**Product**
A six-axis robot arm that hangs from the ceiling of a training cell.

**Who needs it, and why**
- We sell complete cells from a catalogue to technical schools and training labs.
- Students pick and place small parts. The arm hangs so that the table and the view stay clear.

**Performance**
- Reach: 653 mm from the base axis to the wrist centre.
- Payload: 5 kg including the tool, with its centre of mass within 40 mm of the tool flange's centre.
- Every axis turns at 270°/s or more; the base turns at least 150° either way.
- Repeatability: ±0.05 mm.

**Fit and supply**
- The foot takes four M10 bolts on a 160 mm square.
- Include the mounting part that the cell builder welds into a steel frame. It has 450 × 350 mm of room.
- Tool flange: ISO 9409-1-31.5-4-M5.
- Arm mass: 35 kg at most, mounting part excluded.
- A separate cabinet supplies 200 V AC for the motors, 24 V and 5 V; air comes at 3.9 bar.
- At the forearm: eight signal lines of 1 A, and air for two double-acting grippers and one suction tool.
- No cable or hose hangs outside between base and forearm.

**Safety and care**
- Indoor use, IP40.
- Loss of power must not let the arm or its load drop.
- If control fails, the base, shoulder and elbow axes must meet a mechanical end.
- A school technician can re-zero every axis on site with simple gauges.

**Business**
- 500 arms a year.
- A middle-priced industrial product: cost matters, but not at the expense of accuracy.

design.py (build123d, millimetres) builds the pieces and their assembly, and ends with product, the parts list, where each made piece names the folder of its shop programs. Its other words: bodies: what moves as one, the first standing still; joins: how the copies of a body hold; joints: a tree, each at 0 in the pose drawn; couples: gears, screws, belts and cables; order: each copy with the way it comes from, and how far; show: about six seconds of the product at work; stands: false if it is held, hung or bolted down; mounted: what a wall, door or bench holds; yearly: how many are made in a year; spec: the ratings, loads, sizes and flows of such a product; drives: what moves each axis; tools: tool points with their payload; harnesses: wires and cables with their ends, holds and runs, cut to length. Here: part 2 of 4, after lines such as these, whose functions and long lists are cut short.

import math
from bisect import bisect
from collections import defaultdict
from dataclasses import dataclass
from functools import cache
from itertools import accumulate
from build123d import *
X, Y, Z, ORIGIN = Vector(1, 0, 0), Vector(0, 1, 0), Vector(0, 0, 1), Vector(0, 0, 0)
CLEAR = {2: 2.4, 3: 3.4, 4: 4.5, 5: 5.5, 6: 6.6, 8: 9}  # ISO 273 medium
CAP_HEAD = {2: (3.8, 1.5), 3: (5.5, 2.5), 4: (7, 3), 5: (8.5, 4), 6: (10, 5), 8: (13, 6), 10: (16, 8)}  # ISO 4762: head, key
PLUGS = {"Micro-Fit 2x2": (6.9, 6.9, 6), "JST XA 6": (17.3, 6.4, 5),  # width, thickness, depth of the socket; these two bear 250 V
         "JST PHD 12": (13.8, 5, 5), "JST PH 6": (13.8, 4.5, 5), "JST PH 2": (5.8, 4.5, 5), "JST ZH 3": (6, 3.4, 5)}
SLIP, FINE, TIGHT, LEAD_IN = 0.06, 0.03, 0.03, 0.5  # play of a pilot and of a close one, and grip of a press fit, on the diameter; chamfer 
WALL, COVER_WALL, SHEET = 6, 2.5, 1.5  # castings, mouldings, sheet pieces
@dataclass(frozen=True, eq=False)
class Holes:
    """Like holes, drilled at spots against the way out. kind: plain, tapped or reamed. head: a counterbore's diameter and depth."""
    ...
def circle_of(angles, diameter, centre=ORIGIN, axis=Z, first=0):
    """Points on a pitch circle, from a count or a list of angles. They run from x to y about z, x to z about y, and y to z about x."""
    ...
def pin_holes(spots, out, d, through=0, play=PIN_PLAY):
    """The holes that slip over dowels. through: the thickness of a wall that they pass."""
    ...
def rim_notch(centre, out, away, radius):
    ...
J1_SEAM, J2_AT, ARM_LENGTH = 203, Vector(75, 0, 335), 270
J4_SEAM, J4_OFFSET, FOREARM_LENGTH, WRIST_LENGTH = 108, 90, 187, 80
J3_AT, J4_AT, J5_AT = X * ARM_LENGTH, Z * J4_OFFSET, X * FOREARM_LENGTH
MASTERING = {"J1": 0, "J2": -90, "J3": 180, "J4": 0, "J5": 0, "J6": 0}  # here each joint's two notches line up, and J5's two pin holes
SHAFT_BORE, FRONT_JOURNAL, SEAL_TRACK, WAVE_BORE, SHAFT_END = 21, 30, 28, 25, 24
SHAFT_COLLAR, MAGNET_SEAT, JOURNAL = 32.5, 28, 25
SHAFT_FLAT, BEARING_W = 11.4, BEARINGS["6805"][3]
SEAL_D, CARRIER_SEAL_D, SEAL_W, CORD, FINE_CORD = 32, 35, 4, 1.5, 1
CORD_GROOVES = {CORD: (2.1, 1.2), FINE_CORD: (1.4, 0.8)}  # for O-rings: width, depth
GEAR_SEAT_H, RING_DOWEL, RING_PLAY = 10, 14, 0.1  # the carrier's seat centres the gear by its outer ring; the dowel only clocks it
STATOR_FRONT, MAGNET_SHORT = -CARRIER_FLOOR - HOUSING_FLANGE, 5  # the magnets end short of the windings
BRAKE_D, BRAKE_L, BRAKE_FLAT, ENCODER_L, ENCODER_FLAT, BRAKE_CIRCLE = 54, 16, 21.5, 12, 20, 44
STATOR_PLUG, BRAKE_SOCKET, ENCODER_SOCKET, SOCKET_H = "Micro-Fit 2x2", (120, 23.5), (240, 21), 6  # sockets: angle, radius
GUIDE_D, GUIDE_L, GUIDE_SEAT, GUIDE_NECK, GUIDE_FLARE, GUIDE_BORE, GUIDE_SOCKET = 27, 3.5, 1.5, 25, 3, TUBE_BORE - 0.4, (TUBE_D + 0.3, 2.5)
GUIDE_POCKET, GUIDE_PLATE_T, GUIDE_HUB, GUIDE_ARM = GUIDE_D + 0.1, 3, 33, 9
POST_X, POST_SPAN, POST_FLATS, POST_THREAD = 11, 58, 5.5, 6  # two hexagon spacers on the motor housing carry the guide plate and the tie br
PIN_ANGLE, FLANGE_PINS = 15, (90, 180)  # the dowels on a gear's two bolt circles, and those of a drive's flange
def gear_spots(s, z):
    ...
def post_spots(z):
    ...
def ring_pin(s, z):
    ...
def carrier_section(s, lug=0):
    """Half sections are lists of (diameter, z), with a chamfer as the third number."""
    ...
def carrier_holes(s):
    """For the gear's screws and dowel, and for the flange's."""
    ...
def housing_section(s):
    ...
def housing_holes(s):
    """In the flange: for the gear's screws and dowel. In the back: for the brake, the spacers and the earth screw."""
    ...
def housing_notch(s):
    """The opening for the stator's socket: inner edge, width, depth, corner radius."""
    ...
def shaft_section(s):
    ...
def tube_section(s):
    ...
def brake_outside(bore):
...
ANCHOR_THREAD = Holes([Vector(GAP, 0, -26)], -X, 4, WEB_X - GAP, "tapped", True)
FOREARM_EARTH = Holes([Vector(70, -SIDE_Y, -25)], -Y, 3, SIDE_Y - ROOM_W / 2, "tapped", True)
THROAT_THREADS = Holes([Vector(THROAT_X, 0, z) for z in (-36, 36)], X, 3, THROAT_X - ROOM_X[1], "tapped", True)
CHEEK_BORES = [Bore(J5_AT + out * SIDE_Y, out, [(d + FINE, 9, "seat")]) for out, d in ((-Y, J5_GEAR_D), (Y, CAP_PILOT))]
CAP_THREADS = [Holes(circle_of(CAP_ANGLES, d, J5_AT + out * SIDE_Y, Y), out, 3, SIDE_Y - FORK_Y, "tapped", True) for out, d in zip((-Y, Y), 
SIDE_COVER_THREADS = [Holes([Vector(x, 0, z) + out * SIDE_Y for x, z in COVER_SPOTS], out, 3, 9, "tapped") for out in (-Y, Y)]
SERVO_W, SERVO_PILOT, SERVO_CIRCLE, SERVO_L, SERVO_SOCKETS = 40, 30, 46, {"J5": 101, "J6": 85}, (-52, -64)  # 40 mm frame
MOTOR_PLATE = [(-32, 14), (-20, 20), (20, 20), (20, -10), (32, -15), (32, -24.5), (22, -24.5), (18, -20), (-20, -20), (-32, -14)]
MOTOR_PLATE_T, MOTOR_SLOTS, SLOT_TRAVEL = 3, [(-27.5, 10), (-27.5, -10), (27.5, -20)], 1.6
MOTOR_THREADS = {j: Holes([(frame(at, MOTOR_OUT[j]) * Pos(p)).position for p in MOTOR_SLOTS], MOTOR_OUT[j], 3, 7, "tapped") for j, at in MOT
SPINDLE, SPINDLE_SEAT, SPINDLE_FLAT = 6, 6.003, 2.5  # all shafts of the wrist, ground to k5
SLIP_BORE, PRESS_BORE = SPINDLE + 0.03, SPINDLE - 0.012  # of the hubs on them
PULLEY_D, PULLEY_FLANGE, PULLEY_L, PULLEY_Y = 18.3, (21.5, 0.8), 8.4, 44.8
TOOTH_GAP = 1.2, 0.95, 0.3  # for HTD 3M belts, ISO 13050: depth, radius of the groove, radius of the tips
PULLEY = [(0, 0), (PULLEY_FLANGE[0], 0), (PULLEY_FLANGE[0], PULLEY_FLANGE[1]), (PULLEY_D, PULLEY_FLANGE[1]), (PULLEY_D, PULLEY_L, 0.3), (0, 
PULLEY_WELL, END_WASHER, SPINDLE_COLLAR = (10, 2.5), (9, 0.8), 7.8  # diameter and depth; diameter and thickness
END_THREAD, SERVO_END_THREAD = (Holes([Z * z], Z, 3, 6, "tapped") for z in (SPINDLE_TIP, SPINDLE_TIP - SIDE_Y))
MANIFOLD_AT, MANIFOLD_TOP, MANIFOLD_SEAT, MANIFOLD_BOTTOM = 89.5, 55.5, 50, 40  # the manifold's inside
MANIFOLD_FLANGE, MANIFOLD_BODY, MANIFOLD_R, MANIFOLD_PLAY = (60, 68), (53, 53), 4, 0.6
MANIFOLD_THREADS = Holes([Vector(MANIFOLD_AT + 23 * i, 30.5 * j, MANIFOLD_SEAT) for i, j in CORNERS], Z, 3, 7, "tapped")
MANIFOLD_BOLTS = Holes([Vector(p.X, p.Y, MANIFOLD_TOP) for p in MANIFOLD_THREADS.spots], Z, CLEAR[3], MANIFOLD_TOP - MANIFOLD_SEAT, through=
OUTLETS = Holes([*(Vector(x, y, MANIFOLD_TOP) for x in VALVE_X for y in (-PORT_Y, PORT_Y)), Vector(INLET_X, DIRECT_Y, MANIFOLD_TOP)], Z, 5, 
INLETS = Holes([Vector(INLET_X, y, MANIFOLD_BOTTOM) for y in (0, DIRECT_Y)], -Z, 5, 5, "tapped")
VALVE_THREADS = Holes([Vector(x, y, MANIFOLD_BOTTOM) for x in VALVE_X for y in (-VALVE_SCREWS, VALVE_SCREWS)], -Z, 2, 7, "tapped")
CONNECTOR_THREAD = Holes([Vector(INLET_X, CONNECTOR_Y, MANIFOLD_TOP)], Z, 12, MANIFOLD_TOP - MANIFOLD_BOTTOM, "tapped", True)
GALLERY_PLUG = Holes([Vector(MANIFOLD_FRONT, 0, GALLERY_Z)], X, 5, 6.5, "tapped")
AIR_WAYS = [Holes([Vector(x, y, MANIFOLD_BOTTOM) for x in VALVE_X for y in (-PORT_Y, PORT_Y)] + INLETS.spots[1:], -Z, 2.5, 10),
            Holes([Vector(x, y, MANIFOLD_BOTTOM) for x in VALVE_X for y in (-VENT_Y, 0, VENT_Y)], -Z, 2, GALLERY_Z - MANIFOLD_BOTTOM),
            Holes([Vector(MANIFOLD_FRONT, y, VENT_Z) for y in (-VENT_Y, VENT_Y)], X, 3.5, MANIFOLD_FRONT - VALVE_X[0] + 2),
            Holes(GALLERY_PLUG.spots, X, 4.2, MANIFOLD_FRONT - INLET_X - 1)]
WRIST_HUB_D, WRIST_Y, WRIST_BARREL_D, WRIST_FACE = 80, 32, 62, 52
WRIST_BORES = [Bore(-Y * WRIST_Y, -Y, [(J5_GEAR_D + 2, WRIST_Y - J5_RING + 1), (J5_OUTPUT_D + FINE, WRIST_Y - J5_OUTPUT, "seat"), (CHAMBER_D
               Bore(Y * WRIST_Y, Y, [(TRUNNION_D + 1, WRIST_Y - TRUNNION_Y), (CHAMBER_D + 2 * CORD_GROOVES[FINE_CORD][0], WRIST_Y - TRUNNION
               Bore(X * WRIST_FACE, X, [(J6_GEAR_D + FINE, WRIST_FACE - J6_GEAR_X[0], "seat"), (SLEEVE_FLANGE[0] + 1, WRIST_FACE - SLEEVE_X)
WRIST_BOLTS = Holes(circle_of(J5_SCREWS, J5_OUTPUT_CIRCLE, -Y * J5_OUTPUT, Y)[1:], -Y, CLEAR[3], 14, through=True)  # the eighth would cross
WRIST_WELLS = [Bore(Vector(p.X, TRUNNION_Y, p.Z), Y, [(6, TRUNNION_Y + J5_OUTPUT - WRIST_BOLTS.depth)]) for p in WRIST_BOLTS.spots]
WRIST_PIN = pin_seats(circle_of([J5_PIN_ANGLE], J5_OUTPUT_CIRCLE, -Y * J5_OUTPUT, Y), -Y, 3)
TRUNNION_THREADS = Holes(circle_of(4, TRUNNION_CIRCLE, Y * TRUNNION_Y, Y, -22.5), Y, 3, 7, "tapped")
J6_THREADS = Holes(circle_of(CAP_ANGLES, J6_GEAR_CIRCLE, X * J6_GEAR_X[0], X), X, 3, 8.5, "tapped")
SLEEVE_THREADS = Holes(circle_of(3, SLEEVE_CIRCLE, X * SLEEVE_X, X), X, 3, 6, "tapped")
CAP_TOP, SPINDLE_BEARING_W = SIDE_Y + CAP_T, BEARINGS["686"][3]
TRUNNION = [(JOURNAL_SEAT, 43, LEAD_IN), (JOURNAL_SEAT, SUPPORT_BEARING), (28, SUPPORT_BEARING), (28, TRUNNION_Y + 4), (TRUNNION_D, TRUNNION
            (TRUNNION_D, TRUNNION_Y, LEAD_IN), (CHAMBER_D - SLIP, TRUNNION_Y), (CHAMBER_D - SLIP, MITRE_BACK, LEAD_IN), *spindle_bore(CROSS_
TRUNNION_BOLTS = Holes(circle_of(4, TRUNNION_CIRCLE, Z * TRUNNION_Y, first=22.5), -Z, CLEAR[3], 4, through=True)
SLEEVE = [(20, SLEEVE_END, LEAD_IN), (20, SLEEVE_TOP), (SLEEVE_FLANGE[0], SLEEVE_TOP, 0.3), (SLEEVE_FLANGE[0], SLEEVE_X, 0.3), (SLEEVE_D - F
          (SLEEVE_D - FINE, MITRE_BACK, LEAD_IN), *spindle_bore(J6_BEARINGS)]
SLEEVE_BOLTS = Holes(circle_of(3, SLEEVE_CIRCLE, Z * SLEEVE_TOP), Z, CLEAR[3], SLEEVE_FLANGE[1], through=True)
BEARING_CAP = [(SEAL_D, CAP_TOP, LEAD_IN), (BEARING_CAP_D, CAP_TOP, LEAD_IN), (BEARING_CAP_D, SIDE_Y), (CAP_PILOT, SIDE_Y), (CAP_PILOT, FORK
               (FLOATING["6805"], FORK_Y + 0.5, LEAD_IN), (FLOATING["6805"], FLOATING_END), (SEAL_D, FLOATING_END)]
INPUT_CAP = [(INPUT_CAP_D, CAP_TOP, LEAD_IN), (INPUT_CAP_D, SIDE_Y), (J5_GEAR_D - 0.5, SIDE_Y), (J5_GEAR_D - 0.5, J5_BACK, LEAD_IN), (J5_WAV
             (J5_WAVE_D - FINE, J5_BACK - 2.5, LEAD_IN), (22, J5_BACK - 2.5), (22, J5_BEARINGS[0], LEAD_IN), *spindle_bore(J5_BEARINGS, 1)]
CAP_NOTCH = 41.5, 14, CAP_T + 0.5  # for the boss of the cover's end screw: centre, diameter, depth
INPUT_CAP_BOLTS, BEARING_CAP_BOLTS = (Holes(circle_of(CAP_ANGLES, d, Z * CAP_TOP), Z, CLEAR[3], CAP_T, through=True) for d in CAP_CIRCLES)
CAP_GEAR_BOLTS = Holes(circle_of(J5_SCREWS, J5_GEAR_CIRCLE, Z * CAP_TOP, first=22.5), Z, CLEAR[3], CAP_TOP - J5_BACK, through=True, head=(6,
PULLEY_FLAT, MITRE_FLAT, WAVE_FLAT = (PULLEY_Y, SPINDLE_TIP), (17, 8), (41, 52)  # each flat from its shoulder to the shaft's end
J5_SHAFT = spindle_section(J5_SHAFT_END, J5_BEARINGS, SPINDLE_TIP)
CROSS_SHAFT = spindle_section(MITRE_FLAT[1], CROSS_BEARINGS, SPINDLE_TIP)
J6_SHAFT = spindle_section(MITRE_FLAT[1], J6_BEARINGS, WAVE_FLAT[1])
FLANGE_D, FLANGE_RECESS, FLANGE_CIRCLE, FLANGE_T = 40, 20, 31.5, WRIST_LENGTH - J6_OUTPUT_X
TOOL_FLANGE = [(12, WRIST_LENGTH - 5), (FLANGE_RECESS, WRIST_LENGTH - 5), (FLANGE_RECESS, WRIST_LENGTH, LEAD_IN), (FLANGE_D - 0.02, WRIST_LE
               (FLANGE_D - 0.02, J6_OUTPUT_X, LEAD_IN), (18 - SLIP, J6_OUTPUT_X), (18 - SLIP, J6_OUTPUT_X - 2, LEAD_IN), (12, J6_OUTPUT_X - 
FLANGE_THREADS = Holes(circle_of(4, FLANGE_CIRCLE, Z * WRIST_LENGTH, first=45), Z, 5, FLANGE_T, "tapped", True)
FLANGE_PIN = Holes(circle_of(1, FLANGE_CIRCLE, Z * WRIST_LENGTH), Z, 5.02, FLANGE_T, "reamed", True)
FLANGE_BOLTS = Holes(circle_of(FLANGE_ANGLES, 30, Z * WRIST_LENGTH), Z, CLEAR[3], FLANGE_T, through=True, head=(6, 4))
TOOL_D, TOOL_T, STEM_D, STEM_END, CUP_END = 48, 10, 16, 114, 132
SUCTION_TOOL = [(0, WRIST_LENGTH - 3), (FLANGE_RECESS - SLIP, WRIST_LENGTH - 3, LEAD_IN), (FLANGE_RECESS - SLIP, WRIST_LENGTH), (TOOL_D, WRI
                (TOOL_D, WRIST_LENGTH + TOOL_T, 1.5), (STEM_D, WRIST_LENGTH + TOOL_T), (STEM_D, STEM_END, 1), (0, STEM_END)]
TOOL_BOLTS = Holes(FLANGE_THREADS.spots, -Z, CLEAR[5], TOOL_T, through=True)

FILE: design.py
TOOL_PIN = Holes(FLANGE_PIN.spots, -Z, 4.98, 5, "reamed")
TOOL_PORT = Holes([Vector(-STEM_D / 2, 0, WRIST_LENGTH + TOOL_T + 5)], -X, 5, 6.5, "tapped", head=(9.5, 1.6))  # in the stem, spot faced for the gasket
CUP_THREAD = Holes([Z * STEM_END], Z, 5, 6, "tapped")
TOOL_WAY = Holes(CUP_THREAD.spots, Z, 4.2, STEM_END - WRIST_LENGTH - TOOL_T - 2)
FITTING_L, RED_FITTING_L = 14, 20

# ---------------------------------------------------------------- mastering

# Each notch is cut with the dowel holes of its joint. J5 takes a 3 mm pin through the left cheek, under its cover; J6 takes a stepped gauge.
J1_MARK, J1_MARK_R, J2_MARK_R, J3_MARK_R, J5_MARK = circle_of([135], 2)[0], FLARE_R - 1, 72.5, 62.5, ([22.5], 72)
BASE_NOTCH = rim_notch(Z * BASE_TOP, Z, J1_MARK, J1_MARK_R)
SHOULDER_NOTCHES = [rim_notch(SHOULDER_PILOT.at, -Z, J1_MARK, J1_MARK_R), rim_notch(J2_BORE.at, Y, X.rotate(Axis.Y, MASTERING["J2"]), J2_MARK_R)]
ARM_NOTCHES = [rim_notch(b.at, -Y, away, r) for b, away, r in zip(ARM_BORES, (X, -X), (J2_MARK_R, J3_MARK_R))]
ELBOW_NOTCHES = [rim_notch(J3_BORE.at, Y, -X.rotate(Axis.Y, 90 - MASTERING["J3"]), J3_MARK_R), rim_notch(J4_BORE.at, X, Z, NOSE_BAND[0] / 2)]
FOREARM_NOTCH = rim_notch(FOREARM_BORE.at, -X, Z, NOSE_BAND[0] / 2)
CHEEK_GAUGE_HOLE, WRIST_GAUGE_HOLE = pin_holes(circle_of(*J5_MARK, J5_AT + Y * SIDE_Y, Y), Y, 3, SIDE_Y - FORK_Y), pin_holes(circle_of(*J5_MARK, Y * WRIST_Y, Y), Y, 3)
WRIST_NOTCH, FLANGE_NOTCH = rim_notch(X * WRIST_FACE, X, -Z, WRIST_BARREL_D / 2), rim_notch(Z * WRIST_LENGTH, Z, -X, FLANGE_D / 2)


# ================================================================ modelling aids


def corners(section):
    """The corners (radius, z) of a half section, with its chamfers cut."""
    points, out = [Vector(p[0] / 2, p[1]) for p in section], []
    for k, (here, given) in enumerate(zip(points, section)):
        near = [points[k - 1], points[(k + 1) % len(points)]]
        out += [here + (p - here).normalized() * given[2] for p in near] if len(given) > 2 else [here]
    return [(p.X, p.Y) for p in out]


def half(section):
    """The sketch of a half section, to revolve about z."""
    return Face(Wire.make_polygon([(r, 0, z) for r, z in corners(section)]))


def spun(section, at=ORIGIN, out=Z):
    return frame(at, out) * Solid.revolve(half(section), 360, Axis.Z)


def ring(bore, outside, z0, z1):
    return [(bore, z0), (outside, z0), (outside, z1), (bore, z1)]


def rod(d, at, out, length, draft=0):
    return spun([(0, 0), (d, 0), (d - 2 * length * math.tan(math.radians(draft)), length), (0, length)], at, out)


def block(x=(-500, 500), y=(-500, 500), z=(-500, 500)):
    return Solid.make_box(x[1] - x[0], y[1] - y[0], z[1] - z[0], Plane((x[0], y[0], z[0])))


def slab(at, out, across, size, radius, length, draft=0):
    """A rounded rectangle, extruded."""
    with BuildPart() as part:
        with BuildSketch(Plane(at, x_dir=across, z_dir=out)):
            RectangleRounded(*size, radius)
        extrude(amount=length, taper=draft)
    return part.part


def drill(*patterns):
    """Cuts patterns of holes into the piece that is being built."""
    for h in patterns:
        point = h.drill / 2 / math.tan(math.radians(59))
        mouth = [(0, 0.5), (h.head[0], 0.5), (h.head[0], -h.head[1]), (h.d, -h.head[1])] if h.head else [(0, 0.5), (h.d, 0.5)]
        core = [(h.drill, -h.depth), (h.drill, -h.drilled)] * (h.kind != "plain")
        end = [(h.d, -h.drilled), (0, -h.drilled)] if h.through else [(h.d, -h.depth), *core, (0, -h.drilled - point)]
        add([spun(mouth + end, p, h.out) for p in h.spots], mode=Mode.SUBTRACT)


def bore(*bores):
    """Cuts stepped bores, with a lead-in at each seat."""
    for b in bores:
        section, top = [(0, 0)], 0
        for d, depth, *seat in b.steps:
            section += [(d + 2 * LEAD_IN, -top), (d, -top - LEAD_IN)] if seat else [(d, -top)]
            section, top = section + [(d, -depth)], depth
        add(spun(section + [(0, -top)], b.at, b.out), mode=Mode.SUBTRACT)


def notch(*notches):
    """Cuts mastering notches."""
    for n in notches:
        with BuildSketch(Plane(n.at + n.out, x_dir=n.away, z_dir=n.out), mode=Mode.PRIVATE) as outline:
            SlotCenterPoint((n.width, 0), (0, 0), n.width)
        extrude(outline.sketch, n.depth + 1, -n.out, mode=Mode.SUBTRACT)


def socket(plug, mouth, out, row, length=SOCKET_H):
    """Adds the shrouded header for a plug."""
    w, t, depth = PLUGS[plug]
    add(slab(mouth, -out, row, (w + 1, t + 1), 0.5, length))
    add(slab(mouth, -out, row, (w + 0.1, t + 0.1), 0.1, depth), mode=Mode.SUBTRACT)


def section(x, y0, y1, z0, z1, n):
    """One rounded outline of a lofted body, widest at z = 0."""
    full = lambda v: math.copysign(abs(round(v, 12)) ** (2 / n), v)
    points = []
    for quarter in range(4):
        turns = [(quarter + k / 100) * math.pi / 2 for k in range(101)]
        fine = [Vector(x, (y0 + y1) / 2 + (y1 - y0) / 2 * full(math.cos(t)), (z1 if quarter < 2 else -z0) * full(math.sin(t))) for t in turns]
        run = [0, *accumulate((b - a).length for a, b in zip(fine, fine[1:]))]
        for k in range(7):
            i = bisect(run, s := run[-1] * k / 7) - 1
            points.append(fine[i] + (fine[i + 1] - fine[i]) * ((s - run[i]) / (run[i + 1] - run[i])))
    return Wire([Edge.make_spline(points, periodic=True, parameters=list(range(len(points) + 1)))])


def even(rows, count=30):
    """Rows at even steps, on curves that pass through the given ones and never overshoot them."""
    steps = [math.hypot(b[0] - a[0], max(abs(v - u) for u, v in zip(a[1:5], b[1:5]))) for a, b in zip(rows, rows[1:])]
    rates = [[(v - u) / h for u, v in zip(a, b)] for a, b, h in zip(rows, rows[1:], steps)]
    slopes = [rates[0], *([2 * p * q / (p + q) if p * q > 0 else 0 for p, q in zip(a, b)] for a, b in zip(rates, rates[1:])), rates[-1]]
    out = []
    for i in range(count):
        s, k = i * sum(steps) / (count - 1), 0
        while k < len(steps) - 1 and s > steps[k]:
            s, k = s - steps[k], k + 1
        t, h = s / steps[k], steps[k]
        out.append([(1 + 2 * t) * (1 - t) ** 2 * a + t * (1 - t) ** 2 * h * p + t * t * (3 - 2 * t) * b + t * t * (t - 1) * h * q
                    for a, b, p, q in zip(rows[k], rows[k + 1], slopes[k], slopes[k + 1])])
    return out


def inset(rows, wall):
    """The rows of the room that lies one wall inside a body."""
    out = []
    for k, row in enumerate(rows):
        a, b, signs = rows[max(k - 1, 0)], rows[min(k + 1, len(rows) - 1)], (-1, 1, -1, 1)
        slopes = [sign * (b[i] - a[i]) / (b[0] - a[0]) for i, sign in enumerate(signs, 1)]
        shift = wall * math.sin(math.atan(min(slopes, key=abs)))
        out.append([row[0] + shift, *(v + sign * (s * shift - wall * math.hypot(1, s)) for v, sign, s in zip(row[1:5], signs, slopes)), row[5]])
    return out


def body(rows, plane, wall=0):
    return Solid.make_loft([plane * section(*row) for row in inset(even(rows), wall)])


def barrel(crown, at, seam):
    """A crowned barrel about y, through three (radius, y)."""
    points = [Vector(r, y, 0) for r, y in crown]
    back = Wire.make_polygon([points[-1], Y * points[-1].Y, Y * points[0].Y, points[0]], close=False)
    return Pos(at) * Rot(0, seam, 0) * Solid.revolve(Face(Wire([Edge.make_three_point_arc(*points), *back.edges()])), 360, Axis.Y)


def blended(a, b, radius):
    """Two bodies as one, with a fillet where they meet."""
    with BuildPart() as part:
        add([a, b])
        rims = [e for f in part.faces().filter_by(GeomType.PLANE) for e in f.edges()]
        fillet([e for e in part.edges() if e not in rims and sum(e in f.edges() for f in part.faces()) == 2], radius)
    return part.part


def rounded(solid, axis, radius=3):
    """A core's block with both its ends rounded."""
    ends = solid.faces().sort_by(axis)
    return solid.solid().fillet(radius, [*ends[0].edges(), *ends[-1].edges()])


def screw_wells(threads, height):
    """For a moulded cover on these threads: the bosses inside it, and the sunk screw holes outside."""
    well = CAP_HEAD[threads.d][0] + 1
    hole = [(0, -1), (CLEAR[threads.d], -1), (CLEAR[threads.d], COVER_SEAT), (well, COVER_SEAT), (well + height / 20, height), (0, height)]
    return [rod(well + 3.4, p - threads.out * 2, threads.out, height, -1.5) for p in threads.spots], [spun(hole, p, threads.out) for p in threads.spots]


# ================================================================ castings


@cache
def base_skin(stock=0):
    """The base from outside; stock is left on the faces that are milled."""
    with BuildPart() as part:
        with BuildSketch(Plane.XY.offset(-stock)) as foot:
            side = FOOT / 2 - FOOT_DRAFT
            Polygon((FOOT / 2, side), (0, FOOT / 2), (-FOOT / 2, side), (-FOOT / 2, -side), (0, -FOOT / 2), (FOOT / 2, -side), align=None)
            fillet([v for v in foot.vertices() if abs(v.X) > 1], FOOT_R)
        extrude(amount=stock + FOOT_T + 5)
        with BuildSketch(Plane.XZ):
            Polygon((-FOOT, FOOT_T - FOOT_DRAFT), (0, FOOT_T + FOOT_DRAFT), (FOOT, FOOT_T - FOOT_DRAFT), (0, FOOT), align=None)
        extrude(amount=FOOT, both=True, mode=Mode.SUBTRACT)
        with BuildSketch(Plane.XZ):
            with BuildLine():
                Polyline((BARREL_R, FLARE_Z[0]), (BARREL_R, 10), (0, 10), (0, LIP_Z + stock), (FLARE_R, LIP_Z + stock), (FLARE_R, FLARE_Z[1]))
                TangentArc((BARREL_R, FLARE_Z[0]), (FLARE_R, FLARE_Z[1]), tangent=(0, 1))
            make_face()
            mirror(about=Plane.YZ, mode=Mode.REPLACE)
        revolve(axis=Axis.Z)
        add(slab(Vector(-65, 0, sum(BOX_Z) / 2), -X, Y, (BOX_W + 3, BOX_Z[1] - BOX_Z[0] + 3), 10, stock - 65 - BOX_X, 1.5))
        add(slab(Vector(-80, 0, sum(STOP_Z) / 2 - 3), -X, Y, (STOP_W + 6, STOP_Z[1] - STOP_Z[0] + 12), 5, -80 - STOP_X + 2, 2))
    return part.part


@cache
def base_room(stock=0):
    inside, hub, top = 2 * (BARREL_R - WALL), DECK_BORE.steps[1][0] - 2 * stock, DECK_Z[1]
    with BuildPart() as part:
        revolve(half([(0, -10), (FOOT_OPENING - 2 * stock, -10), (FOOT_OPENING - 2 * stock, FOOT_LIP), (inside, FOOT_LIP, 4), (inside, FLARE_Z[0]), (inside + 4, DECK_Z[0], 4),
                      (DECK_HUB[0] - 4, DECK_Z[0], 3), (DECK_HUB[0] - 6, DECK_HUB[1]), (hub, DECK_HUB[1]), (hub, top), (inside + 8, top, 4), (inside + 14, BASE_TOP - 4),
                      (inside + 14, BASE_TOP + 10), (0, BASE_TOP + 10)]), Axis.Z)
        add(slab(Vector(-60, 0, sum(WINDOW_Z) / 2), -X, Y, (WINDOW_W, WINDOW_Z[1] - WINDOW_Z[0]), 4, -50 - BOX_X))
        add(rounded(slab(Vector(BOX_X + COVER_LIP, 0, sum(BOX_Z) / 2), X, Y, (BOX_W - 2 * WALL, BOX_Z[1] - BOX_Z[0] - 2 * WALL), 5, 60), Axis.X))
    return part.part


@cache
def make_base():
    with BuildPart() as part:
        add(base_skin())
        add(base_room(), mode=Mode.SUBTRACT)
        revolve(half(ring(LIP_D, 2 * FOOT, BASE_TOP, LIP_Z + 1)), Axis.Z, mode=Mode.SUBTRACT)
        across, up = (-RELIEF_W / 2, RELIEF_W / 2), (-1, RELIEF_H)
        add([block(x=across, z=up), block(y=across, z=up), rod(FOOT_COVER_D + 2, Z * RELIEF_H, -Z, RELIEF_H + 1)], mode=Mode.SUBTRACT)
        add([rod(SEAT_CUTTER, Vector(i * SEAT_CENTRE[0], j * SEAT_CENTRE[1], BOLT_SEAT), Z, 6) for i, j in CORNERS], mode=Mode.SUBTRACT)
        add(block(x=(-FOOT, STOP_X), z=(STOP_Z[0], LIP_Z)), mode=Mode.SUBTRACT)
        bore(DECK_BORE)
        notch(BASE_NOTCH)
        drill(FOOT_HOLES, FOOT_PINS, FOOT_COVER_THREADS, *J1_SEAT_HOLES, DECK_ACCESS, DECK_TOOLING, STOP_THREADS, PANEL_THREADS)
    return part.part


@cache
def shoulder_skin():
    """The shoulder from outside, running on past its three milled faces."""
    with BuildPart() as part:
        add(blended(body(NECK, NECK_PLANE), barrel(J2_BARREL, J2_AT, -40), J2_BLEND))
        with BuildSketch(Plane.XZ):
            Polygon(*LUG, align=None)
        extrude(amount=LUG_W / 2, both=True, taper=5)
    return part.part


@cache
def shoulder_room(stock=0):
    with BuildPart() as part:
        add(body(NECK, NECK_PLANE, WALL) & block(z=(SHOULDER_FLOOR[1], 500)))
        add(slab(POCKET_OUT * POCKET_BACK + Z * (POCKET_Z - 4), POCKET_OUT, Z, (POCKET_SIZE[1] + 18, POCKET_SIZE[0] + 12), 8, 30), mode=Mode.SUBTRACT)
        add(rounded(barrel(J2_ROOM, J2_AT, -40) & block(y=(J2_COVER_Y + COVER_LIP, SEAT_WALL + 0.3)), Axis.Y))
        add(rod(142, J2_AT + Y * SEAT_WALL, Y, 40), mode=Mode.SUBTRACT)
        add(rod(J2_OPENING, J2_AT - Y * 80, -Y, -70 - J2_COVER_Y))
        add(rod(J2_BORE.steps[1][0] - 2 * stock, J2_AT + Y * 30, Y, BARREL_END - 20))
        add(rod(TURNTABLE_PILOT - 2 * stock, Z * (SHOULDER_FLOOR[0] - 10), Z, 24))
    return part.part


@cache
def make_shoulder():
    with BuildPart() as part:
        add(shoulder_skin())
        add([block(z=(0, SHOULDER_FLOOR[0])), rod(J2_FACED[0], J2_AT + Y * J2_COVER_Y, -Y, 50), rod(J2_FACED[1], J2_AT + Y * BARREL_END, Y, 50)], mode=Mode.SUBTRACT)
        add(shoulder_room(), mode=Mode.SUBTRACT)
        with BuildSketch(Plane(POCKET_AT, x_dir=POCKET_OUT.cross(Z), z_dir=POCKET_OUT)):  # the seat of the transport bracket
            SlotOverall(*POCKET_SIZE)
        extrude(amount=15, mode=Mode.SUBTRACT)
        bore(SHOULDER_PILOT, J2_BORE)
        drill(SHOULDER_THREADS, SHOULDER_PIN, *J2_SEAT_HOLES, J2_COVER_THREADS, POCKET_THREADS, SKIRT_DIMPLE)
        notch(*SHOULDER_NOTCHES)
    return part.part


def arm_outline(y, wall=0):
    """The upper arm from the side: two round ends and two hollow edges that touch them."""
    (r1, r2), a, b, edges = (r - wall for r in ARM_ENDS), Y * y, J3_AT + Y * y, []
    for side, radius in ((1, ARM_WAIST + wall), (-1, ARM_BACK + wall)):
        x = ((r1 + radius) ** 2 - (r2 + radius) ** 2 + ARM_LENGTH**2) / (2 * ARM_LENGTH)
        centre = Vector(x, y, side * math.sqrt((r1 + radius) ** 2 - x * x))
        p, q = a + (centre - a).normalized() * r1, b + (centre - b).normalized() * r2
        edges.append((p, centre + ((p + q) / 2 - centre).normalized() * radius, q))
    arcs = [edges[0], (edges[0][2], b + X * r2, edges[1][2]), edges[1][::-1], (edges[1][0], a - X * r1, edges[0][0])]
    return Face(Wire([Edge.make_three_point_arc(*arc) for arc in arcs]))


def arm_shell(y0, y1, wall, draft, edge):
    """The arm's outline, drawn from y0 to y1 with draft and rounded there."""
    with BuildPart() as part:
        extrude(arm_outline(y0, wall), abs(y1 - y0), Y * math.copysign(1, y1 - y0), taper=draft)
        fillet(part.faces().sort_by(Axis.Y)[-(y1 > y0)].edges(), edge)
    return part.part


@cache
def arm_skin(stock=0):
    with BuildPart() as part:
        add(arm_shell(ARM_RIM + stock, ARM_Y, 0, 2, ARM_EDGE))
        for at, _, collar in ARM_HUBS:
            add(spun([(0, COLLAR_Y - stock), (collar - stock, COLLAR_Y - stock), (collar + 9, ARM_FLOOR - 1), (0, ARM_FLOOR - 1)], at, Y))
        add([rod(13, p, -Y, 20, -1.5) for p in ARM_TOOLING.spots], mode=Mode.SUBTRACT)
    return part.part


@cache
def arm_room(stock=0):
    """The core of the box. Pillars and the cover's bosses tie the floor to the deck."""
    with BuildPart() as part:
        add(arm_shell(ARM_DECK, ARM_FLOOR, WALL, 2, 4))
        for (at, s, _), pad in zip(ARM_HUBS, ARM_PADS):
            add(spun([(0, ARM_FLOOR - 1), (pad + 10, ARM_FLOOR - 1), (pad, HUB_Y - 1), (s.output_d + 9, HUB_Y - 1), (s.output_d + 8 - stock, HUB_Y + stock),
                      (0, HUB_Y + stock)], at, Y), mode=Mode.SUBTRACT)
        for holes, d in ((ARM_TOOLING, PILLAR_D), (BRIDGE_THREADS, BRIDGE_PILLAR_D)):
            add([rod(d, Vector(p.X, ARM_DECK, p.Z), -Y, 20, -2) for p in holes.spots], mode=Mode.SUBTRACT)
        for p in ARM_COVER_THREADS.spots:
            out = Vector(p.X - min(max(p.X, 0), ARM_LENGTH), 0, p.Z).normalized()
            add(slab(Vector(p.X, ARM_FLOOR - 1, p.Z) + out * 6, Y, out, (25, ARM_BOSS_W), 6, 20, 1.5), mode=Mode.SUBTRACT)
        with BuildSketch(Plane.XZ.offset(-ARM_DECK)):
            for x0, x1, width in ARM_WINDOWS:
                with Locations(((x0 + x1) / 2, 0)):
                    SlotOverall(x1 - x0, width)
        extrude(amount=-WALL - stock)
    return part.part

@cache
def make_upper_arm():
    with BuildPart() as part:
        add(arm_skin())
        add(arm_room(), mode=Mode.SUBTRACT)
        for at, diameter, start, end in STOP_GROOVES:
            with BuildSketch(Plane(at + Y * GROOVE_Y, x_dir=X, z_dir=-Y)):
                with BuildLine(mode=Mode.PRIVATE):
                    path = CenterArc((0, 0), diameter / 2, start, end - start)
                SlotArc(path, GROOVE_W)
            extrude(amount=GROOVE_Y - BARREL_END, mode=Mode.SUBTRACT)
        bore(*ARM_BORES, *ARM_GUIDE_SEATS)
        notch(*ARM_NOTCHES)
        drill(*ARM_BOLTS, *ARM_PINS, ARM_COVER_THREADS, BRIDGE_THREADS, UNION_THREADS, *ARM_EARTHS, ARM_TOOLING, ARM_TOOLING_SINKS)
    return part.part


@cache
def elbow_skin():
    """The elbow with its tail cover from outside, running on past the milled faces."""
    return blended(body(ELBOW, ELBOW_PLANE), barrel(J3_BARREL, ORIGIN, 100), J3_BLEND)


@cache
def elbow_room(stock=0):
    nose_wall = NOSE_X - BARREL_END + SEAT_WALL
    with BuildPart() as part:
        add(body(ELBOW, ELBOW_PLANE, WALL) & block(x=(TAIL_X - 10, nose_wall)))
        add([slab(p + X * 12 + Z * side * 10, -X, Y, (11, 31), 5, 30) for p, side in zip(TAIL_THREADS.spots, (1, -1))], mode=Mode.SUBTRACT)
        add(rounded(barrel(J3_ROOM, ORIGIN, 100) & block(y=(J3_COVER_Y + COVER_LIP, SEAT_WALL + 0.3)), Axis.Y))
        add(rod(124, Y * SEAT_WALL, Y, 40), mode=Mode.SUBTRACT)
        add(rod(J3_OPENING, -Y * 80, -Y, -70 - J3_COVER_Y))
        add(rod(J3_BORE.steps[1][0] - 2 * stock, Y * 30, Y, BARREL_END - 20))
        add(rod(J4_BORE.steps[1][0] - 2 * stock, J4_AT + X * 70, X, NOSE_X - 60))
    return part.part


@cache
def make_elbow_housing():
    with BuildPart() as part:
        add(elbow_skin() & block(x=(TAIL_X, NOSE_X), y=(J3_COVER_Y, BARREL_END)))
        add(elbow_room(), mode=Mode.SUBTRACT)
        add(spun(ring(NOSE_BAND[0], NOSE_BAND[0] + 30, -NOSE_BAND[1], 1), J4_BORE.at, X), mode=Mode.SUBTRACT)
        bore(J3_BORE, J4_BORE)
        notch(*ELBOW_NOTCHES)
        drill(*J3_SEAT_HOLES, *J4_SEAT_HOLES, J3_COVER_THREADS, TAIL_THREADS)
    return part.part


def forearm_outline(y, back, h0, h1, radius):
    lean = math.radians(12)
    touch = [J5_AT + Vector(radius * math.sin(lean), y, side * radius * math.cos(lean)) for side in (1, -1)]
    edges = [Edge.make_spline([Vector(back, y, side * h0), Vector(105, y, side * h1), end],
                              [Vector(100, 0, side * 1.5 * (h1 - h0)), Vector(math.cos(lean), 0, -side * math.sin(lean)) * 92], parameters=[0, 1, 2], scale=False)
             for side, end in zip((1, -1), touch)]
    return Wire([edges[0], Edge.make_three_point_arc(touch[0], J5_AT + Vector(radius, y, 0), touch[1]), edges[1], Edge.make_line((back, y, -h0), (back, y, h0))])


@cache
def forearm_skin():
    return Solid.make_loft([forearm_outline(-y, *rest) for y, *rest in FOREARM[:0:-1]] + [forearm_outline(*row) for row in FOREARM])


@cache
def forearm_room(stock=0):
    """The fork, the motors' room and its windows; it runs on past the skin, with draft, as the prints of its core."""
    with BuildPart() as part:
        with BuildSketch(Plane.XZ), Locations((THROAT_X - 2.2, 0)):
            Rectangle(140, 150, align=(Align.MIN, Align.CENTER))
        extrude(amount=FORK_Y, both=True, taper=1.2)
        fillet([e for e in part.edges() if abs(e.center().Y) > FORK_Y - 0.1], 2)
        with BuildSketch(Plane.XZ):
            for x0, x1, z0, z1 in SIDE_WINDOWS:
                with Locations((x0, z0)):
                    RectangleRounded(x1 - x0, z1 - z0, 5, align=Align.MIN)
        extrude(amount=SIDE_Y + 20, both=True, taper=1.2)
        add(slab(X * (THROAT_X + stock), -X, Y, THROAT_PAD, 6, stock + 3), mode=Mode.SUBTRACT)
        add(rounded(slab(Vector(ROOM_X[0], 0, sum(ROOM_Z) / 2), X, Y, (ROOM_W, ROOM_Z[1] - ROOM_Z[0]), 14, ROOM_X[1] - ROOM_X[0]), Axis.X))
        add([rod(THROAT_HOLE, X * 110, X, 30), rod(FOREARM_PILOT - 2 * stock, X * -10, X, 25)])
    return part.part


@cache
def make_forearm():
    with BuildPart() as part:
        add(forearm_skin())
        add(forearm_room(), mode=Mode.SUBTRACT)
        add(rod(BACK_FACE_D, X * WEB_X, X, 5), mode=Mode.SUBTRACT)
        for z, size in ((MANIFOLD_SEAT, MANIFOLD_FLANGE), (MANIFOLD_BOTTOM, MANIFOLD_BODY)):
            add(slab(Vector(MANIFOLD_AT, 0, z), Z, X, [v + MANIFOLD_PLAY for v in size], MANIFOLD_R, 20), mode=Mode.SUBTRACT)
        bore(FOREARM_BORE, *CHEEK_BORES)
        notch(FOREARM_NOTCH)
        drill(FOREARM_BOLTS, FOREARM_PIN_HOLE, ANCHOR_THREAD, CHEEK_GAUGE_HOLE)
        drill(FOREARM_EARTH, THROAT_THREADS, MANIFOLD_THREADS, *CAP_THREADS, *SIDE_COVER_THREADS, *MOTOR_THREADS.values())
    return part.part


@cache
def wrist_skin():
    return blended(frame(-Y * 45, Y, -X) * rod(WRIST_HUB_D, ORIGIN, Z, 90), rod(WRIST_BARREL_D, ORIGIN, X, 65), 3)


@cache
def make_wrist_body():
    with BuildPart() as part:
        add(wrist_skin() & block(x=(-50, WRIST_FACE), y=(-WRIST_Y, WRIST_Y)))
        bore(*WRIST_BORES, *WRIST_WELLS)
        notch(WRIST_NOTCH)
        drill(WRIST_BOLTS, WRIST_PIN, WRIST_GAUGE_HOLE, TRUNNION_THREADS, J6_THREADS, SLEEVE_THREADS)
    return part.part


# ================================================================ moulded covers: each is its outside less its room


@cache
def round_cover_halves(diameter, circle):
    bosses, wells = screw_wells(Holes(circle_of(6, circle, first=30), Z, 3, 0), 14)
    shapes = []
    for wall, cuts in ((0, wells), (COVER_WALL, bosses)):
        r, h, foot = diameter / 2 - wall, COVER_H - wall, -bool(wall)
        with BuildPart() as part:
            with BuildSketch(Plane.XZ) as sketch:
                with BuildLine():
                    Polyline((0, h + COVER_CROWN), (0, foot), (r, foot), (r, 1.5), (r - 0.4, h))
                    TangentArc((0, h + COVER_CROWN), (r - 0.4, h), tangent=(1, 0))
                make_face()
                fillet([v for v in sketch.vertices() if abs(v.Y - h) < 0.01], COVER_EDGE - wall)
            revolve(axis=Axis.Z)
            add(cuts, mode=Mode.SUBTRACT)
        shapes.append(part.part)
    return shapes


@cache
def arm_cover_halves():
    bosses, wells = screw_wells(ARM_COVER_THREADS, 24)
    top = ARM_RIM + ARM_COVER_H
    return arm_shell(ARM_RIM, top, 0, 4, ARM_COVER_EDGE) - wells, arm_shell(ARM_RIM - 1, top - COVER_WALL, COVER_WALL, 4, ARM_COVER_EDGE - COVER_WALL) - bosses


@cache
def tail_cover_halves():
    bosses, wells = screw_wells(TAIL_THREADS, 50)
    return (body(ELBOW, ELBOW_PLANE) & block(x=(-200, TAIL_X))) - wells, (body(ELBOW, ELBOW_PLANE, COVER_WALL) & block(x=(-200, TAIL_X + 1))) - bosses


def cover_pad(wall):
    """The pad over the J5 motor's encoder on one side, and over its pulley on the other."""
    x, z, outlines = PAD_X, MOTOR_Z, []
    for y, back, r in ((SIDE_Y + 0.5 - wall, PAD_BACK[0] + wall, PAD_R[0] - wall), (PAD_Y - wall, PAD_BACK[1] + wall, PAD_R[1] - wall)):
        a, b = Vector(x, y, z + r), Vector(x, y, z - r)
        outlines.append(Face(Wire([Edge.make_three_point_arc(a, (x + r, y, z), b), *Wire.make_polygon([b, (back, y, z - r), (back, y, z + r), a], close=False).edges()])))
    with BuildPart() as part:
        loft(outlines)
        fillet(part.faces().sort_by(Axis.Y)[-1].edges(), 3.5 - wall)
    return part.part


@cache
def side_cover_halves():
    bosses, wells = screw_wells(SIDE_COVER_THREADS[1], 20)
    with BuildPart() as outside:
        loft([Face(forearm_outline(*row)) for row in FOREARM_COVER])
        add(cover_pad(0))
        add(wells, mode=Mode.SUBTRACT)
    with BuildPart() as room:
        loft([Face(forearm_outline(*row)) for row in FOREARM_COVER_ROOM])
        add(cover_pad(COVER_WALL))
        add(bosses, mode=Mode.SUBTRACT)
    return outside.part, room.part


def hollowed(outside, room):
    with BuildPart() as part:
        add(outside)
        add(room, mode=Mode.SUBTRACT)
    return part.part


def make_shoulder_cover():
    return hollowed(*round_cover_halves(J2_COVER_D, J2_COVER_CIRCLE))


def make_elbow_cover():
    return hollowed(*round_cover_halves(J3_COVER_D, J3_COVER_CIRCLE))


def make_arm_cover():
    return hollowed(*arm_cover_halves())


def make_tail_cover():
    return hollowed(*tail_cover_halves())


@cache
def make_left_forearm_cover():
    return hollowed(*side_cover_halves())


def make_right_forearm_cover():
    with BuildPart() as part:
        add(make_left_forearm_cover())
        mirror(about=Plane.XZ, mode=Mode.REPLACE)
    return part.part


# ================================================================ turned and milled pieces


@cache
def make_gear_carrier(s, lug=0):
    with BuildPart() as part:
        revolve(half(carrier_section(s, lug)), Axis.Z)
        if lug:
            with BuildSketch(Plane.XY.offset(s.top)):
                Circle(s.flange_d)
                Rectangle(s.flange_d, s.lug_w, align=(Align.MIN, Align.CENTER), mode=Mode.SUBTRACT)
            extrude(amount=lug, mode=Mode.SUBTRACT)
        drill(*carrier_holes(s))
    return part.part


@cache
def make_motor_housing(s):
    edge, width, depth, radius = housing_notch(s)
    with BuildPart() as part:
        revolve(half(housing_section(s)), Axis.Z)
        with BuildSketch(Plane.XY.offset(s.back)), Locations((edge + width, 0)):
            RectangleRounded(2 * width, width, radius)
        extrude(amount=depth, mode=Mode.SUBTRACT)
        drill(*housing_holes(s))
    return part.part


@cache
def make_rotor_shaft(s):
    with BuildPart() as part:
        revolve(half(shaft_section(s)), Axis.Z)
        for y in ((SHAFT_FLAT, 20), (-20, -SHAFT_FLAT)):  # two flats drive the brake's and the encoder's hubs
            add(block(y=y, z=(s.tail, s.back - 1)), mode=Mode.SUBTRACT)
    return part.part


@cache
def make_guard_tube(s):
    with BuildPart() as part:
        revolve(half(tube_section(s)), Axis.Z)
    return part.part


def make_encoder_spacer():
    with BuildPart() as part:
        revolve(half(SPACER), Axis.Z)
        drill(BRAKE_BOLTS, ENCODER_THREADS)
    return part.part


def make_turntable():
    with BuildPart() as part:
        revolve(half(TURNTABLE), Axis.Z)
        drill(TURNTABLE_BOLTS, TURNTABLE_RIM, TURNTABLE_TIE, *TURNTABLE_PINS)
    return part.part


def make_forearm_hub():
    with BuildPart() as part:
        revolve(half(FOREARM_HUB), Axis.Z)
        drill(HUB_BOLTS, HUB_THREADS, *HUB_PINS)
    return part.part


def make_trunnion():
    with BuildPart() as part:
        revolve(half(TRUNNION), Axis.Z)
        drill(TRUNNION_BOLTS)
    return part.part


def make_bearing_cap():
    with BuildPart() as part:
        revolve(half(BEARING_CAP), Axis.Z)
        drill(BEARING_CAP_BOLTS)
    return part.part


def make_input_cap():
    with BuildPart() as part:
        revolve(half(INPUT_CAP), Axis.Z)
        with BuildSketch(Plane.XY.offset(CAP_TOP)), Locations((CAP_NOTCH[0], 0)):
            Circle(CAP_NOTCH[1] / 2)
        extrude(amount=-CAP_NOTCH[2], mode=Mode.SUBTRACT)
        drill(INPUT_CAP_BOLTS, CAP_GEAR_BOLTS)
    return part.part


def make_bearing_sleeve():
    with BuildPart() as part:
        revolve(half(SLEEVE), Axis.Z)
        drill(SLEEVE_BOLTS)
    return part.part


@cache
def make_tube_guide():
    """Moulded. It stands in its pocket on z = 0, over the tube's end."""
    (socket_d, socket_l), top = GUIDE_SOCKET, GUIDE_L + GUIDE_FLARE
    with BuildPart() as part:
        revolve(half([(socket_d, 0, 0.3), (GUIDE_D, 0, 0.3), (GUIDE_D, GUIDE_L), (GUIDE_NECK, GUIDE_L), (GUIDE_NECK - 0.2, top), (GUIDE_BORE, top),
                      (GUIDE_BORE, socket_l), (socket_d, socket_l)]), Axis.Z)
        fillet(part.edges().group_by(Axis.Z)[-1].sort_by(SortBy.RADIUS)[0], GUIDE_FLARE)
    return part.part


def flats(*spans):
    add([block(x=(SPINDLE_FLAT, 10), z=sorted(span)) for span in spans], mode=Mode.SUBTRACT)


def make_j5_shaft():
    with BuildPart() as part:
        revolve(half(J5_SHAFT), Axis.Z)
        flats(PULLEY_FLAT)
        drill(END_THREAD)
    return part.part


def make_cross_shaft():
    with BuildPart() as part:
        revolve(half(CROSS_SHAFT), Axis.Z)
        flats(PULLEY_FLAT, MITRE_FLAT)
        drill(END_THREAD)
    return part.part


def make_j6_shaft():
    with BuildPart() as part:
        revolve(half(J6_SHAFT), Axis.Z)
        flats(WAVE_FLAT, MITRE_FLAT)
    return part.part


def tooth_gap_centres():
    """The centres of a pulley's groove on +x, and of the tip radius on its +y side."""
    depth, groove, tip = TOOTH_GAP
    a, b = PULLEY_D / 2 - depth + groove, PULLEY_D / 2 - tip
    return X * a, circle_of([math.degrees(math.acos((a * a + b * b - (groove + tip) ** 2) / (2 * a * b)))], 2 * b)[0]


def pulley(well_z):
    """Flanged on one side; the two pulleys of a belt face opposite ways. The well for the screw's head lies from well_z upward."""
    (_, groove, tip), (centre, corner) = TOOTH_GAP, tooth_gap_centres()
    flank, crest = centre + (corner - centre).normalized() * groove, corner.normalized() * (PULLEY_D / 2)
    with BuildSketch() as gap:
        with BuildLine():
            RadiusArc(centre - X * groove, flank, groove)
            RadiusArc(flank, crest, -tip)
            Polyline(crest, crest * 1.1, X * (1.1 * crest.X))
            mirror(about=Plane.XZ)
        make_face()
    with BuildPart() as part:
        revolve(half(PULLEY), Axis.Z)
        with BuildSketch(Plane.XY.offset(PULLEY_FLANGE[1])), PolarLocations(0, PULLEY_TEETH):
            add(gap.sketch)
        extrude(amount=PULLEY_L, mode=Mode.SUBTRACT)
        with BuildSketch():
            Circle(SLIP_BORE / 2)
            split(bisect_by=Plane.YZ.offset(SPINDLE_FLAT + FINE / 2), keep=Keep.BOTTOM)
        extrude(amount=PULLEY_L, mode=Mode.SUBTRACT)
        add(rod(PULLEY_WELL[0], Z * well_z, Z, PULLEY_WELL[1]), mode=Mode.SUBTRACT)
    return part.part


@cache
def make_motor_pulley():
    return pulley(PULLEY_L - PULLEY_WELL[1])


@cache
def make_wrist_pulley():
    return pulley(0)


def make_tool_flange():
    with BuildPart() as part:
        revolve(half(TOOL_FLANGE), Axis.Z)
        drill(FLANGE_THREADS, FLANGE_PIN, FLANGE_BOLTS)
        notch(FLANGE_NOTCH)
    return part.part


def make_suction_tool():
    with BuildPart() as part:
        revolve(half(SUCTION_TOOL), Axis.Z)
        drill(TOOL_BOLTS, TOOL_PIN, TOOL_PORT, CUP_THREAD, TOOL_WAY)
    return part.part


def make_manifold():
    with BuildPart() as part:
        with BuildSketch(Plane.XY.offset(MANIFOLD_SEAT)), Locations((MANIFOLD_AT, 0)):
            RectangleRounded(*MANIFOLD_FLANGE, MANIFOLD_R)
        extrude(amount=MANIFOLD_TOP - MANIFOLD_SEAT)
        with BuildSketch(Plane.XY.offset(MANIFOLD_BOTTOM)), Locations((MANIFOLD_AT, 0)):
            RectangleRounded(*MANIFOLD_BODY, MANIFOLD_R)
        extrude(amount=MANIFOLD_SEAT - MANIFOLD_BOTTOM)
        drill(MANIFOLD_BOLTS, OUTLETS, INLETS, VALVE_THREADS, CONNECTOR_THREAD, GALLERY_PLUG, *AIR_WAYS)
    return part.part


# ================================================================ plate, sheet and board


def plate_outline():
    with BuildSketch() as sketch, Locations((sum(PLATE_X) / 2, sum(PLATE_Y) / 2)):
        RectangleRounded(PLATE_X[1] - PLATE_X[0], PLATE_Y[1] - PLATE_Y[0], 2)
    return sketch.sketch


def make_ceiling_plate():
    with BuildPart() as part:
        extrude(plate_outline(), -PLATE_T)
        drill(PLATE_THREADS, PLATE_PINS)
        add([rod(PLATE_PINS.d, p, -Z, PIN_SUNK) for p in PLATE_PINS.spots], mode=Mode.SUBTRACT)  # reamed to the floor, on which the pins stop
    return part.part


def square_of(at, size):
    return [at + Vector(0, i * size[0] / 2, j * size[1] / 2) for i, j in CORNERS]


SOCKET_THREADS = Holes([p for at, _, _, square in ROUND_SOCKETS.values() for p in square_of(at, (square, square))], X, 3, PANEL_T, "tapped", True)
CLIP_THREADS = Holes([CELLS_AT + Y * side * CLIP_SCREWS / 2 for side in (-1, 1)], X, 3, PANEL_T, "tapped", True)
STANDOFF_HOLES = Holes(square_of(BOARD_AT, BOARD_HOLES), X, STANDOFF[0], PANEL_T, through=True)

def panel_outline():
    """The panel from inside the base: y across, z up."""
    openings = [*((p, CLEAR[3]) for p in PANEL_THREADS.spots), *((at, shell + 0.5) for at, shell, _, _ in ROUND_SOCKETS.values()),
                *((p, 12.5) for p in AIR_INLETS.values()), (EARTH_AT, CLEAR[4])]
    with BuildSketch() as sketch:
        with Locations((0, sum(PANEL_Z) / 2)):
            RectangleRounded(PANEL_W, PANEL_Z[1] - PANEL_Z[0], 7)
        for at, d in openings:
            with Locations((at.Y, at.Z)):
                Circle(d / 2, mode=Mode.SUBTRACT)
    return sketch.sketch


def make_connector_panel():
    with BuildPart() as part:
        extrude(Plane.YZ.offset(BOX_X) * panel_outline(), -PANEL_T)
        drill(SOCKET_THREADS, CLIP_THREADS, STANDOFF_HOLES)
    return part.part


def make_stop_plate():
    """It lies flat, with the base's y and z as its x and y. A slot on each side frees the tongue."""
    with BuildPart() as part:
        with BuildSketch() as sketch:
            with Locations((0, STOP_Z[0])):
                for width, top in ((STOP_W, STOP_Z[1]), (TONGUE_W, TONGUE_Z[1])):
                    Rectangle(width, top - STOP_Z[0], align=(Align.CENTER, Align.MIN))
            with Locations((0, STOP_Z[1])), GridLocations(TONGUE_W + STOP_T, 0, 2, 1):
                SlotCenterToCenter(2 * (STOP_Z[1] - TONGUE_Z[0]), STOP_T, 90, mode=Mode.SUBTRACT)
            fillet([v for v in sketch.vertices() if abs(v.Y - TONGUE_Z[0]) > STOP_T / 2 + 1], 1.5)
            with Locations(*[(p.Y, p.Z) for p in STOP_THREADS.spots]):
                Circle(CLEAR[8] / 2, mode=Mode.SUBTRACT)
        extrude(amount=STOP_T)
    return part.part


def make_pocket_plate():
    with BuildPart() as part:
        with BuildSketch():
            SlotOverall(*(v - 3 for v in POCKET_SIZE))
            with GridLocations(POCKET_PITCH, 0, len(POCKET_THREADS.spots), 1):
                Circle(CLEAR[6] / 2, mode=Mode.SUBTRACT)
        extrude(amount=SHEET)
    return part.part


def make_foot_cover():
    with BuildPart() as part:
        with BuildSketch():
            Circle(FOOT_COVER_D / 2)
            with Locations(*[(p.X, p.Y) for p in FOOT_COVER_THREADS.spots]):
                Circle(CLEAR[3] / 2, mode=Mode.SUBTRACT)
        extrude(amount=SHEET)
    return part.part


def make_throat_plate():
    with BuildPart() as part:
        with BuildSketch():
            RectangleRounded(*THROAT_PAD, 6)
            with Locations(*[(0, p.Z) for p in THROAT_THREADS.spots]):
                Circle(CLEAR[3] / 2, mode=Mode.SUBTRACT)
        extrude(amount=SHEET)
    return part.part


@cache
def make_motor_plate():
    with BuildPart() as part:
        with BuildSketch() as sketch:
            Polygon(*MOTOR_PLATE[::-1], align=None)
            fillet(sketch.vertices(), 2)
            Circle(SERVO_PILOT / 2 + 0.15, mode=Mode.SUBTRACT)
            with PolarLocations(SERVO_CIRCLE / 2, 4, 45):
                Circle(CLEAR[3] / 2, mode=Mode.SUBTRACT)
            with Locations(*MOTOR_SLOTS):  # the belt is tensioned in these
                SlotCenterToCenter(SLOT_TRAVEL, CLEAR[3], mode=Mode.SUBTRACT)
        extrude(amount=MOTOR_PLATE_T)
    return part.part


def guide_outline():
    with BuildSketch() as sketch:
        Circle(GUIDE_HUB / 2)
        for p in (*post_spots(0), EAR_THREAD.spots[0] - Z * GUIDE_PLATE_T):
            SlotCenterPoint(p / 2, p, GUIDE_ARM)
        Circle(GUIDE_NECK / 2 + 0.3, mode=Mode.SUBTRACT)
        with Locations(*post_spots(0)):
            Circle(CLEAR[3] / 2, mode=Mode.SUBTRACT)
    return sketch.sketch


@cache
def make_guide_plate():
    """Keeps the tube guide in the encoder's back, and carries the hose clip."""
    with BuildPart() as part:
        extrude(guide_outline(), GUIDE_PLATE_T)
        drill(EAR_THREAD)
    return part.part


@cache
def make_stop_buffer(s):
    """Urethane rubber of 95 Shore A, narrower than its groove so that it can bulge. The joint's axis is z, and the lug that meets it lies on x."""
    with BuildPart() as part:
        with BuildSketch():
            with BuildLine(mode=Mode.PRIVATE):
                path = CenterArc((0, 0), s.lug_circle / 2, 0, BUFFER_ARC[s])
            Circle((s.lug_circle + BUFFER_W) / 2)
            Circle((s.lug_circle - BUFFER_W) / 2, mode=Mode.SUBTRACT)
            SlotArc(path, GROOVE_W, mode=Mode.INTERSECT)
            with Locations((0, s.lug_w / 2)):
                Rectangle(2 * s.flange_d, s.flange_d, align=(Align.CENTER, Align.MAX), mode=Mode.SUBTRACT)
        extrude(amount=BUFFER_T)
    return part.part


def tie_foot():
    """The foot of the tie bracket: a strip with an ear for each screw, relieved beside the tongue."""
    with BuildSketch() as sketch:
        with Locations((TIE_FOOT / 2, 0)):
            RectangleRounded(3 * TIE_FOOT, POST_SPAN + 2 * TIE_FOOT, 4)
        with Locations((-TIE_FOOT - 0.5, 0)):
            RectangleRounded(2 * TIE_FOOT, POST_SPAN - 2 * TIE_FOOT - 2, 1.5, mode=Mode.SUBTRACT)
        with GridLocations(0, POST_SPAN, 1, 2):
            Circle(CLEAR[3] / 2, mode=Mode.SUBTRACT)
    return sketch.sketch


def anchor_foot():
    with BuildSketch() as sketch:
        with Locations((ANCHOR_HOLE / 2 + 2, 0)):
            Rectangle(ANCHOR_HOLE + 6, ANCHOR_W)
        fillet(sketch.vertices().group_by(Axis.X)[-1], 4)
        with Locations((ANCHOR_HOLE, 0)):
            Circle(CLEAR[4] / 2, mode=Mode.SUBTRACT)
    return sketch.sketch


def with_tongue(foot, width, height):
    """A foot with a tongue bent up from it. The tie lies in the tongue's waist, between its shoulders and its T-head."""
    root, neck = TIE_FACE + 2 * SHEET, height - TIE_NECK
    with BuildPart() as part:
        extrude(foot, SHEET)
        with BuildSketch(Plane.XZ) as tongue:
            Polygon((0, 0), (0, SHEET), (root - SHEET, SHEET), (root - SHEET, neck), (TIE_FACE, neck), (TIE_FACE, 0), align=None)
            fillet(tongue.vertices().sort_by_distance((root - SHEET, SHEET, 0))[0], SHEET)
            fillet(tongue.vertices().sort_by_distance((TIE_FACE, 0, 0))[0], 2 * SHEET)
        extrude(amount=width / 2, both=True)
        with Locations((TIE_FACE, 0, height)):
            for size in ((TIE_WAIST, TIE_NECK), TIE_HEAD):
                Box(SHEET, *size, align=(Align.MIN, Align.CENTER, Align.MAX))
    return part.part


@cache
def make_tie_bracket():
    return with_tongue(tie_foot(), TIE_ROOT, TIE_H)


def make_tie_anchor():
    return with_tongue(anchor_foot(), ANCHOR_W, ANCHOR_H)


@cache
def make_tie_bridge():
    with BuildPart() as part:
        with BuildSketch():
            RectangleRounded(2 * TIE_FOOT, BRIDGE_SPAN + 2 * TIE_FOOT, 3)
            Rectangle(BRIDGE_L, TIE_WAIST, align=(Align.MIN, Align.CENTER))
            with Locations((BRIDGE_L, 0)):
                RectangleRounded(*TIE_HEAD[::-1], 1)
            with GridLocations(0, BRIDGE_SPAN, 1, 2):
                Circle(CLEAR[3] / 2, mode=Mode.SUBTRACT)
        extrude(amount=SHEET)
    return part.part


def make_battery_board():
    with BuildPart() as part:
        with BuildSketch():
            Rectangle(*BOARD_SIZE)
            with GridLocations(*BOARD_HOLES, 2, 2):
                Circle(1.6, mode=Mode.SUBTRACT)
        extrude(amount=BOARD_T)
    return part.part


# ================================================================ bought units


def raceway(d, z, play=0, size=2.5):
    """The rollers or balls of a bearing, as a vee on a diameter, going up."""
    return [(d + play, z - abs(size)), (d + 2 * size + play, z), (d + play, z + abs(size))]


def cord_groove(bore, z0, cord=CORD):
    middle, (width, depth) = bore + cord, CORD_GROOVES[cord]
    return half(ring(middle - width, middle + width, z0, z0 + depth))


@cache
def make_flexspline(s):
    """The hat-shaped flexspline with the outer ring of the crossed roller bearing."""
    with BuildPart() as part:
        revolve(half([(s.wave_d, 0), (s.gear_d, 0, LEAD_IN), (s.gear_d, s.ring_h, 0.2), (s.output_d + 0.1, s.ring_h), *raceway(s.output_d, s.ring_h / 2 + 2, 0.1),
                      (s.output_d + 0.1, 3), (s.wave_d + 1, 3), (s.wave_d + 1, s.width - 1.5), (s.wave_d, s.width - 1.5)]), Axis.Z)
        revolve(cord_groove(s.o_ring, 0), Axis.Z, mode=Mode.SUBTRACT)
        drill(Holes(gear_spots(s, s.ring_h), Z, CLEAR[s.screw], s.ring_h, through=True), pin_holes(ring_pin(s, 0), -Z, 3, play=RING_PLAY))
    return part.part


def output_threads(s):
    return Holes(circle_of(s.screws, s.output_circle, Z * s.width), Z, s.screw, 9, "tapped")


@cache
def make_circular_spline(s):
    """The rigid ring with the inner ring of the crossed roller bearing: the output."""
    with BuildPart() as part:
        revolve(half([(s.wave_d + 5, 3.5), (s.output_d, 3.5), *raceway(s.output_d, s.ring_h / 2 + 2), (s.output_d, s.width, LEAD_IN), (s.wave_d + 1.1, s.width),
                      (s.wave_d + 1.1, s.width - 12), (s.wave_d + 5, s.width - 14)]), Axis.Z)
        revolve(cord_groove(s.o_ring, s.width - CORD_GROOVES[CORD][1]), Axis.Z, mode=Mode.SUBTRACT)
        drill(output_threads(s), pin_holes(circle_of([PIN_ANGLE], s.output_circle, Z * s.width), Z, s.screw))
    return part.part


@cache
def make_wave_generator(s):
    with BuildPart() as part:
        revolve(half([(WAVE_BORE, s.wave_z), (32, s.wave_z), (32, s.width - 11), (s.wave_d - 0.1, s.width - 11, LEAD_IN), (s.wave_d - 0.1, s.width - 2, LEAD_IN),
                      (WAVE_BORE, s.width - 2)]), Axis.Z)
    return part.part


def stator_socket(s):
    return Vector(s.socket_r, 0, s.tail + 4)


@cache
def make_stator(s):
    d, front = s.stator_d - SLIP, STATOR_FRONT
    with BuildPart() as part:
        revolve(half([(s.stator_bore, front - 6), (s.stator_bore + 3, front - 6), (s.stator_bore + 3, front, 2), (d - 4, front, 2), (d - 4, front - 6), (d, front - 6),
                      (d, s.floor, LEAD_IN), (s.stator_bore + 3, s.floor), (s.stator_bore + 3, s.floor + 6), (s.stator_bore, s.floor + 6)]), Axis.Z)
        socket(STATOR_PLUG, stator_socket(s), -Z, Y, s.floor + 1 - stator_socket(s).Z)
    return part.part


@cache
def make_magnet_rotor(s):
    with BuildPart() as part:
        revolve(half(ring(MAGNET_SEAT, s.stator_bore - 1, s.floor + MAGNET_SHORT, STATOR_FRONT - MAGNET_SHORT)), Axis.Z)
    return part.part


def on_rim(angle, radius, z):
    """A socket's mouth and the way its row of pins runs, on the back of a drive."""
    return circle_of([angle], 2 * radius, Z * z)[0], circle_of([angle + 90], 2)[0]


@cache
def make_brake():
    """From the motor housing's back face, z = 0, downward."""
    mouth, row = on_rim(*BRAKE_SOCKET, -BRAKE_L - ENCODER_L)
    with BuildPart() as part:
        revolve(half([*brake_outside(27), (27, -8), (30, -8), (30, -5.1), (39, -5.1), (39, -1.9), (30, -1.9), (30, -0.5), (27, -0.5)]), Axis.Z)
        add(block(x=(BRAKE_FLAT, 50)), mode=Mode.SUBTRACT)
        drill(BRAKE_BOLTS, ENCODER_THREADS)
        socket("JST PH 2", mouth, -Z, row, ENCODER_L + 1)
    return part.part


def hub_flats(z0, z1):
    """Adds to a hub's bore the two flats by which the rotor shaft drives it."""
    add([Rot(0, 0, a) * block(x=(SHAFT_FLAT + FINE / 2, 12.5), y=(-5, 5), z=(z0, z1)) for a in (90, 270)])


@cache
def make_brake_disc():
    """It floats along the shaft's flats between the brake's plates, and comes off with the brake."""
    with BuildPart() as part:
        revolve(half([(SHAFT_END, -1), (29, -1), (29, -2), (38, -2), (38, -5), (29, -5), (29, -7.5), (SHAFT_END, -7.5)]), Axis.Z)
        hub_flats(-7.5, -1)
    return part.part
